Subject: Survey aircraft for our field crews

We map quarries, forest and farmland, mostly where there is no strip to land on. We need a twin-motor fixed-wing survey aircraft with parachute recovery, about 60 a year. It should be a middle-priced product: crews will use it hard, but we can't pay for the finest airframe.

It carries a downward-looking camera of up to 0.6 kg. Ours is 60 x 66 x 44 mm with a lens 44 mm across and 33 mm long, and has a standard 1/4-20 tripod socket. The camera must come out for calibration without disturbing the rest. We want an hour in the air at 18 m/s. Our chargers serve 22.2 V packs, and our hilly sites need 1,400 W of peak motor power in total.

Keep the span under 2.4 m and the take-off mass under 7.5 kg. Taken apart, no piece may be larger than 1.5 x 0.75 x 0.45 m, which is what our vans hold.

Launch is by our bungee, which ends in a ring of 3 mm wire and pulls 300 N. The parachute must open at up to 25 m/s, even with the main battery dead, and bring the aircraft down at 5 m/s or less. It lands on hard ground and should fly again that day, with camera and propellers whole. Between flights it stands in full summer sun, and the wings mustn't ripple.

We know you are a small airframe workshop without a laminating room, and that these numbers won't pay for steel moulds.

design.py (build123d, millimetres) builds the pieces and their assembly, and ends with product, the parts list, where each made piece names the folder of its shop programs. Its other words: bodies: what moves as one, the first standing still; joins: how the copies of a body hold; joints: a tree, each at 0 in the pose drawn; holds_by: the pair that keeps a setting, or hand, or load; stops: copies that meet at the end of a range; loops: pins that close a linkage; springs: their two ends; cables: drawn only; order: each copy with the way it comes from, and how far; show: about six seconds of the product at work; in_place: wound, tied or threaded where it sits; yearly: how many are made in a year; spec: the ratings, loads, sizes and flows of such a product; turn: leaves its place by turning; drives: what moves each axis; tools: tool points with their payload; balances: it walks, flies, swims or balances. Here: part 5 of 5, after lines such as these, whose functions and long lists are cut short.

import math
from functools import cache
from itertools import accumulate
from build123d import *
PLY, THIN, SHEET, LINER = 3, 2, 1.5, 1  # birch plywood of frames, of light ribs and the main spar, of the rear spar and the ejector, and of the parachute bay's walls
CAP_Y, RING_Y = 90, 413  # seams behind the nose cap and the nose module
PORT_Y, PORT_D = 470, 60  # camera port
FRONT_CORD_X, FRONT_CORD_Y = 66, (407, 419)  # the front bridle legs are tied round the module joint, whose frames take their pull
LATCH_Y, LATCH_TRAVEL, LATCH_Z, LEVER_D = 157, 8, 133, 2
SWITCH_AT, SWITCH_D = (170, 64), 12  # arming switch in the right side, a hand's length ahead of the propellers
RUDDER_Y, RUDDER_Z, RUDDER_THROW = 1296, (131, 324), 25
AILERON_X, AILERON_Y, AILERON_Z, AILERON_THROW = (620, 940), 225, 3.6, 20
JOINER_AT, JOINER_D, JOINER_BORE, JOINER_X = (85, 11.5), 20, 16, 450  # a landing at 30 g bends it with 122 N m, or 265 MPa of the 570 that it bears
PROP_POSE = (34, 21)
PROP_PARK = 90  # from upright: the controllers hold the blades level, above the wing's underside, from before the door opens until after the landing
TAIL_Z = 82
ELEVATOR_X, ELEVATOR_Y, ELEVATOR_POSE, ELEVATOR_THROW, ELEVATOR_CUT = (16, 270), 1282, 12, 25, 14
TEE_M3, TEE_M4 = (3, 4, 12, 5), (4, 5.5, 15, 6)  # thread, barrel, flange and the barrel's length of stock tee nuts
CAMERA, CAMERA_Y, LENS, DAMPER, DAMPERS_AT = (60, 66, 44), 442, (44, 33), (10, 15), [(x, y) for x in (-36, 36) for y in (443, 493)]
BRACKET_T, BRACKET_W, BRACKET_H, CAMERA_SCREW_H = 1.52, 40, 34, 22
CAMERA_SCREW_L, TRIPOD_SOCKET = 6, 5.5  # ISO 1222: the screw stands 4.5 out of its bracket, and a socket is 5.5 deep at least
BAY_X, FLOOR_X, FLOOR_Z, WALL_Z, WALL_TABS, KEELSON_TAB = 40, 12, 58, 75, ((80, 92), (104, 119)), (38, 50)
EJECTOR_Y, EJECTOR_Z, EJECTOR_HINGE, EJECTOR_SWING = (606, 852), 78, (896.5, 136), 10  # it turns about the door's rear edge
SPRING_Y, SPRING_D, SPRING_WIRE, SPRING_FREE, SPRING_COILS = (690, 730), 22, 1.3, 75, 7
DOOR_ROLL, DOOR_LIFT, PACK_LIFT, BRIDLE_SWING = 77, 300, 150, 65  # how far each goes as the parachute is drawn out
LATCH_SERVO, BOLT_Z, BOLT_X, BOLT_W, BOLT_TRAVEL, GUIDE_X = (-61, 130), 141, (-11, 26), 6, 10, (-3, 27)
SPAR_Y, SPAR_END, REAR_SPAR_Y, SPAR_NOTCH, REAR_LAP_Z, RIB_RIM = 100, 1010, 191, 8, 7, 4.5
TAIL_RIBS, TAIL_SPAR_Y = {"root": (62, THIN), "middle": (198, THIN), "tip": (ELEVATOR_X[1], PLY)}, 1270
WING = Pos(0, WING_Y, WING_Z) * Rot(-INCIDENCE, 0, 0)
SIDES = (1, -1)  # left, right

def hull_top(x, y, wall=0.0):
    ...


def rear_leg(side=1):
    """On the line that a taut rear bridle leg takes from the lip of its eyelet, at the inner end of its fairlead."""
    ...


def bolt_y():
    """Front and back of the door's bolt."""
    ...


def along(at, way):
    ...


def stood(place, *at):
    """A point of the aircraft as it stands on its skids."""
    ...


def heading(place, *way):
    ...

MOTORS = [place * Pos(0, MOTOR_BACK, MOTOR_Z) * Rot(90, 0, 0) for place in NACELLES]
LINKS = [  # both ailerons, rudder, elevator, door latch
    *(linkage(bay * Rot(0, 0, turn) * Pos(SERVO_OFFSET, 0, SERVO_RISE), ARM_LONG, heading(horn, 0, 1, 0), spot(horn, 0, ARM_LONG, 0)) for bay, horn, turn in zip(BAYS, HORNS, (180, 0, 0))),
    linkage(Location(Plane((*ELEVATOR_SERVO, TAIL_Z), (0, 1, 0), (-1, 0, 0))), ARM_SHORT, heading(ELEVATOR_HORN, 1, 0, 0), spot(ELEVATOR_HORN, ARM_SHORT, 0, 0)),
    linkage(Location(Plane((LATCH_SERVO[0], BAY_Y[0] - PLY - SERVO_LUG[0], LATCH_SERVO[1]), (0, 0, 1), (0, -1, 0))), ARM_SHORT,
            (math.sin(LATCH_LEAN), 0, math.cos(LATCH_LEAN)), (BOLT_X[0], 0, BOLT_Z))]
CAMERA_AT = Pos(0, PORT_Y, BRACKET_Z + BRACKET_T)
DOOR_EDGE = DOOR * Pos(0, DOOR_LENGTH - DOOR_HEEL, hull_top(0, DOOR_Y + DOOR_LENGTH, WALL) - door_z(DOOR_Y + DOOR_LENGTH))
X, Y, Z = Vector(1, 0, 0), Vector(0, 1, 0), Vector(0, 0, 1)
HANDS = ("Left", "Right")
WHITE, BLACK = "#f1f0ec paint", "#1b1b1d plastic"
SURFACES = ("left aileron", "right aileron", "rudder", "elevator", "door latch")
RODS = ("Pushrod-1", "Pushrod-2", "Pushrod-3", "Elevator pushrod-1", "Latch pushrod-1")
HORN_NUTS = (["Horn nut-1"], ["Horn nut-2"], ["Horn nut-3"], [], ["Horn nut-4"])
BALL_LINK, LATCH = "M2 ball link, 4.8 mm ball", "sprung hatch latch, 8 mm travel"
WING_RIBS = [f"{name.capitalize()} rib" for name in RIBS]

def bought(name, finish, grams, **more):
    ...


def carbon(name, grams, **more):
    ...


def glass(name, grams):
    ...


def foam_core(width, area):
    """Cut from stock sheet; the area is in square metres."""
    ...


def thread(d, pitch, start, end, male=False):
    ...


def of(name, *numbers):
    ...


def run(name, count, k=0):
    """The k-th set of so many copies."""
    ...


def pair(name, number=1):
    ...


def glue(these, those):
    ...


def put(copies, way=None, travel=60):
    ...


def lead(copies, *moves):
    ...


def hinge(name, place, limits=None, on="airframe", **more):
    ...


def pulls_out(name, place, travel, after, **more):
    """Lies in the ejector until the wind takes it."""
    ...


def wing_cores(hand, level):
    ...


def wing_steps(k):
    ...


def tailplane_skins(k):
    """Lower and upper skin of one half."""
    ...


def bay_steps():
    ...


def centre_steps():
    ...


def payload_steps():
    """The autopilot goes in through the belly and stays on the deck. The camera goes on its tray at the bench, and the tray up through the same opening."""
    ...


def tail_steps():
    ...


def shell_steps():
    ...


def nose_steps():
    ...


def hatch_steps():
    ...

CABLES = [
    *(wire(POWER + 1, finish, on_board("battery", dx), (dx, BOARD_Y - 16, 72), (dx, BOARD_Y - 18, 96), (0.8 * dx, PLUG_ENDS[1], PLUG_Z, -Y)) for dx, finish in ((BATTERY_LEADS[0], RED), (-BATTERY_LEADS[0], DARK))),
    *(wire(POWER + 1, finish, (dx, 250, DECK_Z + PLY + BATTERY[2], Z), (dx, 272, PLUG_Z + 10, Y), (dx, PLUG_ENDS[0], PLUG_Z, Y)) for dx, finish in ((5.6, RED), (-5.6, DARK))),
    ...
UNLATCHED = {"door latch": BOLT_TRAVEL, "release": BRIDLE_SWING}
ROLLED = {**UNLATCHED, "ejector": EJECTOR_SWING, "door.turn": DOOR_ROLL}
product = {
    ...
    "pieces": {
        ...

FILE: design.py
        "Joining band": glass("strip 32 x 0.4 x 380", 9), **{f"{hand} cord doubler": glass("patch 24 x 24 x 1", 1.1) for hand in HANDS},
        **{f"{hand} skid strip": glass("strip 24 x 0.4 x 163", 2.9) for hand in HANDS},
        **{f"{hand} {name} core": foam_core(*size) for hand in HANDS
           for name, size in {"upper front": (83, 0.071), "lower front": (81, 0.07), "upper rear": (215, 0.133), "lower rear": (213, 0.128)}.items()},
        **{f"{level} spar cap": carbon("strip 8 x 0.8 x 897", 9, flexible=True) for level in ("Upper", "Lower")},
        "Bridle eyelet": bought("brass eyelet 5 x 4 x 3", "brass", 0.3),
        "Fairlead": bought("nylon tube 6 x 4 x 12", BLACK, 0.2),
        "Arming switch": bought("latching push switch 12 mm, two poles, 36 V 2 A", "#b3201b plastic", 6, threads=[thread(SWITCH_D, 0.75, (0, 0, 0), (0, 0, -16), True)]),
        "Switch nut": bought("panel nut M12 x 0.75", "steel", 1, threads=[thread(SWITCH_D, 0.75, (0, 0, 0), (0, 0, 2))]),
        "Wing plug": bought("keyed wing connector plug, 2 x 40 A and 6 signal pins", "#d9b21c plastic", 7),
        "Wing socket": bought("keyed wing connector socket, 2 x 40 A and 6 signal pins", BLACK, 12),
        "Camera": bought("mapping camera 24 MP with 25 mm lens, 5 V 3 W", "#242426 paint", 300,
                         threads=[thread(6.35, 1.27, (0, CAMERA_Y - PORT_Y + CAMERA[1], CAMERA_SCREW_H), (0, CAMERA_Y - PORT_Y + CAMERA[1] - TRIPOD_SOCKET, CAMERA_SCREW_H))]),
        "Camera screw": bought("camera screw 1/4-20 UNC x 6", "steel", 3.6, threads=[thread(6.35, 1.27, (0, 0, 0), (0, 0, -CAMERA_SCREW_L), True)]),
        "Camera damper": bought("rubber bobbin mount 10 x 15, M3 both ends", "black rubber", 3, threads=[thread(3, 0.5, (0, 0, 0), (0, 0, DAMPER[1]))]),
        "Lead grommet": bought("rubber grommet 18 x 14 x 0.8", "black rubber", 1.2, material="rubber"),
        "Port glass": bought("optical window 55 x 2", "clear", 12, material="glass"),
        "Parachute": bought("annular parachute 3 m2, drag coefficient 2.2, with slider, in its deployment bag", "#e2571b fabric", 250),  # 6.8 kg sinks at 4.1 m/s
        "Pilot chute": bought("pilot chute 0.45 m", "#e8e4da fabric", 12),  # pulls 29 N at 20 m/s, on a bag of 2.5 N
        "Canopy release": bought("parachute ground release 300 kg", BLACK, 26),
        "Hatch latch": bought(LATCH, BLACK, 2),
        "Hatch latch pin": bought(LATCH, "#3a3a3c paint", 1.5),
        "Wing joiner": carbon("tube 20 x 16 x 900, ground to 0.05", 158),
        "Centre sleeve": carbon("telescoping tube 22 x 20.2 x 219", 20),
        "Wing sleeve": carbon("telescoping tube 22 x 20.2 x 343", 32),
        "Tailplane tube": carbon("tube 8 x 6 x 410", 14),
        "Tailplane rod": carbon("rod 4 x 140", 3),
        "Pushrod sleeve": carbon("tube 4 x 2.1 x 100", 1.4),
        "Board spacer": bought("nylon spacer 7 x 4.3 x 6", "white plastic", 0.2),
        **{name: bought("tee nut M3, barrel 4 x 5", "zinc steel", 1.1, threads=[thread(3, 0.5, (0, 0, -1), (0, 0, TEE_M3[3]))]) for name in ("Tee nut", "Board nut", "Deck nut")},
        "Joint tee nut": bought("tee nut M4, barrel 5.5 x 6", "zinc steel", 1.8, threads=[thread(4, 0.7, (0, 0, -1), (0, 0, TEE_M4[3]))]),

        **{name: {"bought": size} for name, size in {
            "Board screw": "ISO4762 M3x12", "Joint washer": "ISO7089 M4", "Joint screw": "ISO4762 M4x12", "Upper joint screw": "ISO4762 M4x40", "Lower damper screw": "ISO4762 M3x6",
            "Upper damper screw": "ISO4762 M3x5", "Lock screw": "ISO4762 M3x20", "Lock screw nut": "ISO10511 M3", "Ejector pin": "ISO2338 3x35", "Horn set screw": "ISO4026 M3x5",
            "Hook screw": "ISO4762 M3x14", "Hook washer": "ISO7089 M3", "Hook nut": "ISO10511 M3", "Payload screw": "ISO4762 M3x10", "Payload washer": "DIN137 M3", "Cap washer": "DIN137 M3",
            "Peg washer": "ISO7089 M5", "Peg nut": "ISO7040 M5", "Hinge pin": "ISO2338 2x16", "Cover screw": "TAPPING 2.2x6.5", "Servo screw": "TAPPING 2.2x6.5",
            "Servo bolt": "ISO4762 M2x8", "Servo nut": "ISO10511 M2", "Link screw": "ISO4762 M2x10", "Arm nut": "ISO10511 M2", "Horn nut": "ISO10511 M2", "Lock nut": "ISO4032 M2",
            "Pushrod": f"ROD M2x{LINKS[0]['length']}",
            "Elevator pushrod": f"ROD M2x{LINKS[3]['length']}", "Latch pushrod": f"ROD M2x{LINKS[4]['length']}", "Mount screw": "ISO4762 M3x10", "Cap screw": "ISO4762 M3x8",
            "Mount washer": "DIN137 M3", "Motor screw": "ISO4762 M3x6", "Propeller washer": "ISO7089 M8", "Cone washer": "DIN137 M8", "Tail cover screw": "TAPPING 2.2x6.5"}.items()},
    },
    "bodies": {
        "airframe": [],
        **{f"{hand.lower()} propeller": [f"Motor bell-{n}", f"Encoder magnet-{n}", f"{hand} propeller-1", f"Propeller washer-{n}", f"Cone washer-{n}", f"Cone nut-{n}", f"Cone set screw-{n}"] for n, hand in enumerate(HANDS, 1)},
        **{name: own + of("Link ball", 2 * k + 2) + of("Link screw", 2 * k + 2) + HORN_NUTS[k] for k, (name, own) in enumerate(zip(SURFACES, (
            ["Left aileron-1", "Control horn-1", *run("Hinge pin", 2, 0)], ["Right aileron-1", "Control horn-2", *run("Hinge pin", 2, 1)],
            ["Rudder-1", "Control horn-3", *run("Hinge pin", 2, 2)],
            [*run("Elevator", 2), "Torque rod-1", "Elevator horn-1", "Horn set screw-1", *run("Hinge pin", 2, 3)], ["Door bolt-1"])))},
        **{f"{name} arm": [f"Servo arm-{k + 1}", f"Link ball-{2 * k + 1}", f"Link screw-{2 * k + 1}", f"Arm nut-{k + 1}"] for k, name in enumerate(SURFACES)},
        **{f"{name} link": [RODS[k], *run("Link socket", 2, k), *run("Lock nut", 2, k), *of("Pushrod sleeve") * (k == 3)] for k, name in enumerate(SURFACES)},
        "door": ["Parachute door-1", *run("Door keel", 2), "Door former-1", "Door catch-1"],
        "ejector": ["Ejector plate-1", *run("Ejector arm", 2), "Front ejector board-1", "Rear ejector board-1", *of("Spring seat", 3, 4)],
        "parachute": ["Parachute-1", "Pilot chute-1"],
        "release": ["Canopy release-1"],
        "hatch latch": ["Hatch latch pin-1"],
    },
    "joins": [  # set screws, and screws in metal without a nylon nut or a spring washer, also take removable threadlocker
        *glue(of("Nose cap"), of("Cap ring") + of("Nose filling")), *glue(of("Pitot tube"), of("Nose cap") + of("Nose filling")), *glue(of("Cap ring"), of("Tee nut", 9, 10, 11)),
        *glue(pair("nose shell"), ["Nose frame-1", "Latch frame-1", "Joint frame-1"]), *glue(of("Left nose shell"), ["Right nose shell-1", "Sill-1"]), *glue(of("Right nose shell"), of("Sill", 2)),
        *glue(["Latch frame-1", "Joint frame-1"], ["Battery tray-1", *run("Tray rail", 2), *run("Sill", 2)]),
        *glue(of("Battery tray"), run("Tray rail", 2) + run("Board nut", 4)), *glue(of("Battery cradle"), ["Battery tray-1", *run("Tray rail", 2), *pair("nose shell")]),
        *glue(run("Nose keelson", 2), ["Latch frame-1", "Joint frame-1", "Battery tray-1", "Battery cradle-1", "Nose keel strip-1", "Skid plate-1"]),
        *glue(of("Skid plate"), of("Joint frame")), *glue(run("Nose knee", 2), ["Battery cradle-1", "Joint frame-1"]), *glue(of("Joint frame"), run("Joint block", 2)),
        *glue(pair("nose shell"), of("Nose keel strip")), *glue(of("Nose keel strip"), ["Latch frame-1", "Battery cradle-1"]),
        *glue(of("Plug pad"), of("Battery") + of("Battery plug")), *glue(of("Battery tray"), of("Backup battery")),  # hook and loop tape
        *(join for k, frame in enumerate(("Joint frame-1", "Joint frame-2", "Bay middle frame-1")) for join in glue([frame], run("Bridle eyelet", 2, k))),
        *glue(of("Right nose shell"), of("Arming switch")),  # a bead of silicone under its bezel
        *glue(of("Latch frame"), of("Airspeed sensor")), *glue(of("Root plate", 1), of("Control receiver")), *glue(of("Root plate", 2), of("Data radio")),  # foam tape, which peels off
        *glue(["Camera deck-1", "Autopilot-1"], run("Autopilot pad", 4)), *glue(["Tail cover-1", "Satellite receiver-1"], of("Receiver pad")),  # the pads' own adhesive, which peels off
        *glue(of("Skid plate"), of("Nose skid")), *([f"{hand} centre shell-1", f"Centre skid-{n}", "glue"] for n, hand in enumerate(HANDS, 1)),  # double-sided tape, which peels off
        *([f"Controller shelf-{n}", f"Motor controller-{n}", "glue"] for n in (1, 2)),  # hook and loop tape
        *([strap, copy, "tie"] for strap in run("Battery strap", 2) for copy in ("Battery-1", "Battery tray-1")),  # closed by hook and loop
        *glue(of("Hatch"), ["Front hatch former-1", "Middle hatch former-1", "Rear hatch former-1", "Hatch tongue-1", "Hatch knob-1"]),
        *glue(of("Rear hatch former"), of("Hatch tongue")), *glue(of("Front hatch former"), of("Hatch latch")),
        *glue(of("Joint frame", 2), ["Camera deck-1", *run("Root plate", 2), *run("Joint nut pad", 2), *of("Joint block", 3, 4)]),
        *([seat, nut, "glue"] for seat, nut in zip(run("Joint nut pad", 2) + of("Joint block", 4, 3), run("Joint tee nut", 4))), *([f"Mount nut pad-{n}", f"Tee nut-{n}", "glue"] for n in range(1, 9)),
        *glue(pair("centre shell"), ["Joint frame-2", "Bay front frame-1", "Bay middle frame-1", "Bay rear frame-1", "Centre sleeve-1",
                                     "Centre keel strip-1", "Front spine strip-1", "Rear spine strip-1"]),
        *glue(of("Joining band"), ["Tail joint frame-1", *pair("centre shell"), *pair("tail shell")]),
        *glue(of("Left centre shell"), of("Right centre shell")), *glue(of("Left tail shell"), of("Right tail shell")),
        *glue(of("Camera deck"), ["Bay front frame-1", *run("Deck nut", 4)]), *glue(of("Port frame"), of("Port glass")),
        *glue(["Payload tray-1", "Payload cover-1"], ["Port frame-1", *run("Payload rib", 2)]),
        *glue(run("Root plate", 2), ["Bay front frame-1", "Bay middle frame-1", "Centre sleeve-1"]),
        *glue(["Bay front frame-1", "Bay middle frame-1", "Bay rear frame-1"], ["Centre keel strip-1", *run("Bay wall", 2)]), *glue(of("Bay floor"), run("Spring seat", 2)),
        *glue(["Bay front frame-1", "Bay middle frame-1"], ["Bay keelson-1", "Bay floor-1", *run("Skid bearer", 2)]), *glue(of("Bay keelson"), ["Bay floor-1", "Centre keel strip-1"]),
        *glue(run("Ejector arm", 2), ["Ejector plate-1", "Front ejector board-1", "Rear ejector board-1"]), *glue(of("Ejector plate"), of("Front ejector board") + of("Spring seat", 3, 4)),
        ["Pilot chute-1", "Parachute-1", "rests"], *glue(of("Bay front frame"), ["Bolt guide-1", *run("Servo nut", 2, 1)]),
        *glue(["Parachute door-1", "Door former-1"], run("Door keel", 2)), *glue(of("Parachute door"), of("Door former")), *glue(of("Door keel"), of("Door catch")),
        *glue(["Bay rear frame-1", "Tail joint frame-1", "Ejector pin-1"], run("Hinge plate", 2)),
        *glue(pair("tail shell"), ["Fin bead-1", "Front fin frame-1", "Rear fin frame-1", "Upper fin rib-1", "Fin post-1", "Tailplane tube-1"]),
        *glue(of("Servo plate"), ["Tail joint frame-1", "Front fin frame-1", *run("Cover lug", 2), *run("Servo nut", 2)]), *glue(of("Elevator pushrod"), of("Pushrod sleeve")),
        *glue(run("Stern plate", 2), ["Front fin frame-1", "Rear fin frame-1", "Tailplane tube-1", "Tailplane rod-1"]),
        *glue(["Lower fin rib-1", "Upper fin rib-1"], ["Rear fin frame-1", "Fin post-1"]), *glue(of("Lower fin rib"), of("Hinge bush", 5)), *glue(of("Upper fin rib"), of("Hinge bush", 6)),
        *glue(of("Servo frame", 3), ["Front fin frame-1", "Rear fin frame-1"]), *glue(of("Rudder"), ["Control horn-3", *run("Hinge pin", 2, 2)]), *glue(of("Torque rod"), run("Elevator", 2)),
        *(join for k, hand in enumerate(HANDS) for n in [k + 1] for join in (
            *glue([f"Root plate-{n}", f"Lock screw nut-{n}"], of("Lock block", n)), *glue(of("Socket pad", n), of("Root plate", n) + of("Wing socket", n)),
            *glue(of("Nose knee", n), of(f"{hand} knee fillet") + of("Joint block", n)), *glue(of(f"{hand} knee fillet"), of(f"{hand} nose shell")), *glue(of("Root plate", n), of("Joint block", n + 2)),
            *glue(of(f"{hand} centre shell"), [f"{hand} tail shell-1", f"{hand} cord doubler-1", f"{hand} skid strip-1", f"Fairlead-{n}"]),
            *glue(of("Skid bearer", n), of(f"{hand} skid strip")), *glue(of("Stern plate", n), of("Torque rod bush", n)),
            *glue(tailplane_skins(k), [*(f"Tailplane {name} rib-{n}" for name in TAIL_RIBS), f"Tailplane spar-{n}", f"Tailplane bead-{n}"]), [*tailplane_skins(k), "glue"],
            *glue(of("Tailplane root rib", n), ["Tailplane tube-1", "Tailplane rod-1"]), *glue(of("Tailplane middle rib", n), of("Tailplane tube")),
            *glue(of("Tailplane tip rib", n), of("Hinge bush", 7 + k)), *glue(of("Elevator", n), of("Hinge pin", 7 + k)),
            *glue([f"{hand} {level} wing skin-1" for level in ("upper", "lower")], [f"{hand} wing strip-1", *(f"{rib}-{n}" for rib in ("Root rib", "Inner hinge rib", "Outer hinge rib"))]),
            *(join for level in ("upper", "lower") for join in glue(wing_cores(hand, level), [f"{hand} {level} wing skin-1", *(f"{rib}-{n}" for rib in WING_RIBS[1:])])),
            *glue(of("Rear spar", n), [f"{hand} {level} rear core-1" for level in ("upper", "lower")]),
            *(join for level in ("Upper", "Lower") for join in glue(of(f"{level} spar cap", n), [f"{hand} {level.lower()} wing skin-1", f"Main spar-{n}"])),
            *glue(run("Sleeve bedding", 2, k), of("Wing sleeve", n) + of("Main spar", n)),
            *glue(of(f"{hand} lower wing skin"), of(f"{hand} upper wing skin")), *glue(of("Main spar", n), [f"{rib}-{n}" for rib in WING_RIBS]),
            *glue(of("Servo frame", n), of("Inner servo rib", n) + of("Outer servo rib", n)),
            *glue(of("Rear spar", n), [f"{rib}-{n}" for rib in WING_RIBS]), *glue(of("Wing sleeve", n), [f"{name}-{n}" for name in (*WING_RIBS[:4], "Sleeve plug")]),
            *glue(of("Root rib", n), of("Wing plug", n)), *glue(of("Inner hinge rib", n), of("Hinge bush", 2 * n - 1)), *glue(of("Outer hinge rib", n), of("Hinge bush", 2 * n)),
            *glue(of(f"{hand} aileron"), of("Control horn", n) + run("Hinge pin", 2, k)),
            *glue(run("Nacelle cheek", 2, k), [f"{hand} upper wing skin-1", f"Firewall-{n}", f"Shelf bridge-{n}"]),
            *glue(of("Firewall", n), run("Mount nut pad", 4, k)), *glue(pair("nacelle shell", n), of("Firewall", n)), [*pair("nacelle shell", n), "glue"],
            *glue(of(f"{HANDS[1 - k]} nacelle shell", n), of(f"{hand} upper wing skin")))),
    ],
    "joints": [
        *(hinge(f"{hand.lower()} propeller", place) for hand, place in zip(HANDS, MOTORS)),
        *(hinge(name, WING * along((side * AILERON_X[0], AILERON_Y, AILERON_Z), X), [-AILERON_THROW, AILERON_THROW]) for name, side in zip(SURFACES, SIDES)),
        hinge("rudder", Pos(0, RUDDER_Y, RUDDER_Z[0]), [-RUDDER_THROW, RUDDER_THROW]),
        hinge("elevator", along((0, ELEVATOR_Y, TAIL_Z), X), [-ELEVATOR_THROW - ELEVATOR_POSE, ELEVATOR_THROW - ELEVATOR_POSE]),
        {"name": "door latch", "type": "slide", "on": "airframe", "moves": "door latch", "at": stood(Pos(0, sum(bolt_y()) / 2, BOLT_Z)), "axis": [-1, 0, 0], "range": [0, BOLT_TRAVEL]},
        *(hinge(f"{name} arm", link["servo"]) for name, link in zip(SURFACES, LINKS)),
        *(hinge(f"{name} link", link["sockets"][0], on=f"{name} arm") for name, link in zip(SURFACES, LINKS)),  # ball links that work in one plane
        hinge("release", along((0, RING_Y, hull_top(FRONT_CORD_X, RING_Y) + 5), X), slack=True),  # it lies on the door, and rises on the front bridle legs
        hinge("ejector", along((0, *EJECTOR_HINGE), -X), [0, EJECTOR_SWING], after=UNLATCHED),
        pulls_out("door", DOOR_EDGE, {"turn": [0, DOOR_ROLL], "slide": [0, DOOR_LIFT]}, ROLLED, type="turn-slide", about=[-1, 0, 0]),  # it rolls upright over its rear edge, then tumbles away
        pulls_out("parachute", Pos(0, sum(EJECTOR_Y) / 2, EJECTOR_Z + SHEET), [0, PACK_LIFT], {**ROLLED, "door.slide": DOOR_LIFT}),  # it leaves aft, up the ramp
        {"name": "hatch latch", "type": "slide", "on": "airframe", "moves": "hatch latch", "at": stood(Pos(0, LATCH_Y, LATCH_Z)), "axis": [0, 1, 0], "range": [0, LATCH_TRAVEL], "holds_by": "hand"},  # its own spring shoots it home
    ],
    "loops": [{"between": [f"{name} link", name], "at": stood(link["sockets"][1]), "axis": heading(link["servo"], *Z)} for name, link in zip(SURFACES, LINKS)],
    "stops": [{"joint": "ejector", "at": 0, "between": ["Door former-1", "Bay front frame-1"]}, {"joint": "ejector", "at": EJECTOR_SWING, "between": ["Ejector arm-1", "Bay front frame-1"]},
              {"joint": "door.turn", "at": 0, "between": ["Door keel-1", "Front ejector board-1"]}, {"joint": "door.slide", "at": 0, "between": ["Parachute door-1", "Ejector arm-1"]},
              {"joint": "parachute", "at": 0, "between": ["Parachute-1", "Ejector plate-1"]},
              *({"joint": "hatch latch", "at": at, "between": ["Hatch latch pin-1", "Hatch latch-1"]} for at in (0, LATCH_TRAVEL))],
    "springs": [{"copy": f"Ejector spring-{n}", "from": ["airframe", stood(Pos(0, y, FLOOR_Z + THIN))], "to": ["ejector", stood(Pos(0, y, EJECTOR_Z))]} for n, y in enumerate(SPRING_Y, 1)],
    "drives": [
        *({"joint": f"{hand.lower()} propeller", "by": [f"Motor base-{n}", f"Motor bell-{n}"], "rated": 0.45, "peak": 0.7, "speed": 8500 * 6} for n, hand in enumerate(HANDS, 1)),
        *({"joint": name, "by": [f"Servo-{n}", f"Servo arm-{n}"], "rated": 0.35, "peak": 1.08, "speed": 545} for n, name in enumerate(SURFACES[:4], 1)),
        {"joint": "door latch", "by": ["Servo-5", "Servo arm-5"], "rated": 30, "peak": 95, "speed": 100}],
    "tools": [{"on": "Camera bracket-1", "at": stood(CAMERA_AT), "payload_kg": 0.6}],
    "balances": True,  # it flies
    "cables": CABLES,
    "order": [
        *bay_steps(), *centre_steps(), *tail_steps(), *shell_steps(), *payload_steps(), *nose_steps(),
        lead(of("Battery"), Z * 30, Y * 20, Z * 120), {"put": run("Battery strap", 2), "in_place": "tied"}, put(of("Plug pad"), Z, 90), put(of("Battery plug"), Z, 90), *hatch_steps(),
        put(of("Wing joiner"), X, 600), *wing_steps(0), *wing_steps(1), put(run("Lock screw", 2), Z), put(of("Canopy release"), Z)],
    "show": [
        {"move": {"left propeller": 720, "right propeller": -720, "elevator": -ELEVATOR_THROW - ELEVATOR_POSE}, "seconds": 1, "steady": True},
        {"move": {"left propeller": 1440, "right propeller": -1440, "elevator": 0, "left aileron": AILERON_THROW, "right aileron": -AILERON_THROW, "rudder": RUDDER_THROW}, "seconds": 1, "steady": True},
        {"move": {"left propeller": 2520, "right propeller": -2520, "left aileron": -AILERON_THROW, "right aileron": AILERON_THROW, "rudder": -RUDDER_THROW}, "seconds": 1.5, "steady": True},
        {"move": {"left propeller": 2880 + PROP_PARK - PROP_POSE[0], "right propeller": -2880 - PROP_PARK - PROP_POSE[1], "left aileron": 0, "right aileron": 0, "rudder": 0}, "seconds": 1},
        {"move": {"door latch": BOLT_TRAVEL}, "seconds": 0.3}, {"move": {"ejector": EJECTOR_SWING, "release": BRIDLE_SWING}, "seconds": 0.5},
        {"move": {"door.turn": DOOR_ROLL}, "seconds": 0.4}, {"move": {"door.slide": DOOR_LIFT, "parachute": PACK_LIFT}, "seconds": 0.8}],
    "spec": {"grams": 6000, "volts": 22.2, "watts": 1400,
             "loads": [{"on": "Battery-1", "newtons": 560}, {"on": "Camera-1", "newtons": 180},  # landing on the skids, at 30 g
                       {"on": "Main spar-1", "newtons": 300, "at": stood(WING, JOINER_X + 10, SPAR_Y, JOINER_AT[1])},  # and a wing's 1 kg with it
                       {"on": "Launch hook-1", "newtons": 300, "way": [0, -1, 0]},  # launch, at 5 g
                       {"on": "Bridle eyelet-3", "newtons": 490, "way": [0, 0, 1]},  # the canopy opening at 25 m/s
                       {"on": "Bridle eyelet-5", "newtons": 285, "way": heading(Location(rear_leg()), *Z)},  # a rear leg then
                       {"on": "Battery cradle-1", "newtons": 490},  # and the nose's 2.4 kg, at 21 g
                       {"on": "Main spar-1", "newtons": 120, "way": [0, 0, 1], "at": stood(WING, JOINER_X + 100, SPAR_Y, JOINER_AT[1])}]},  # a gust of 4 g
}
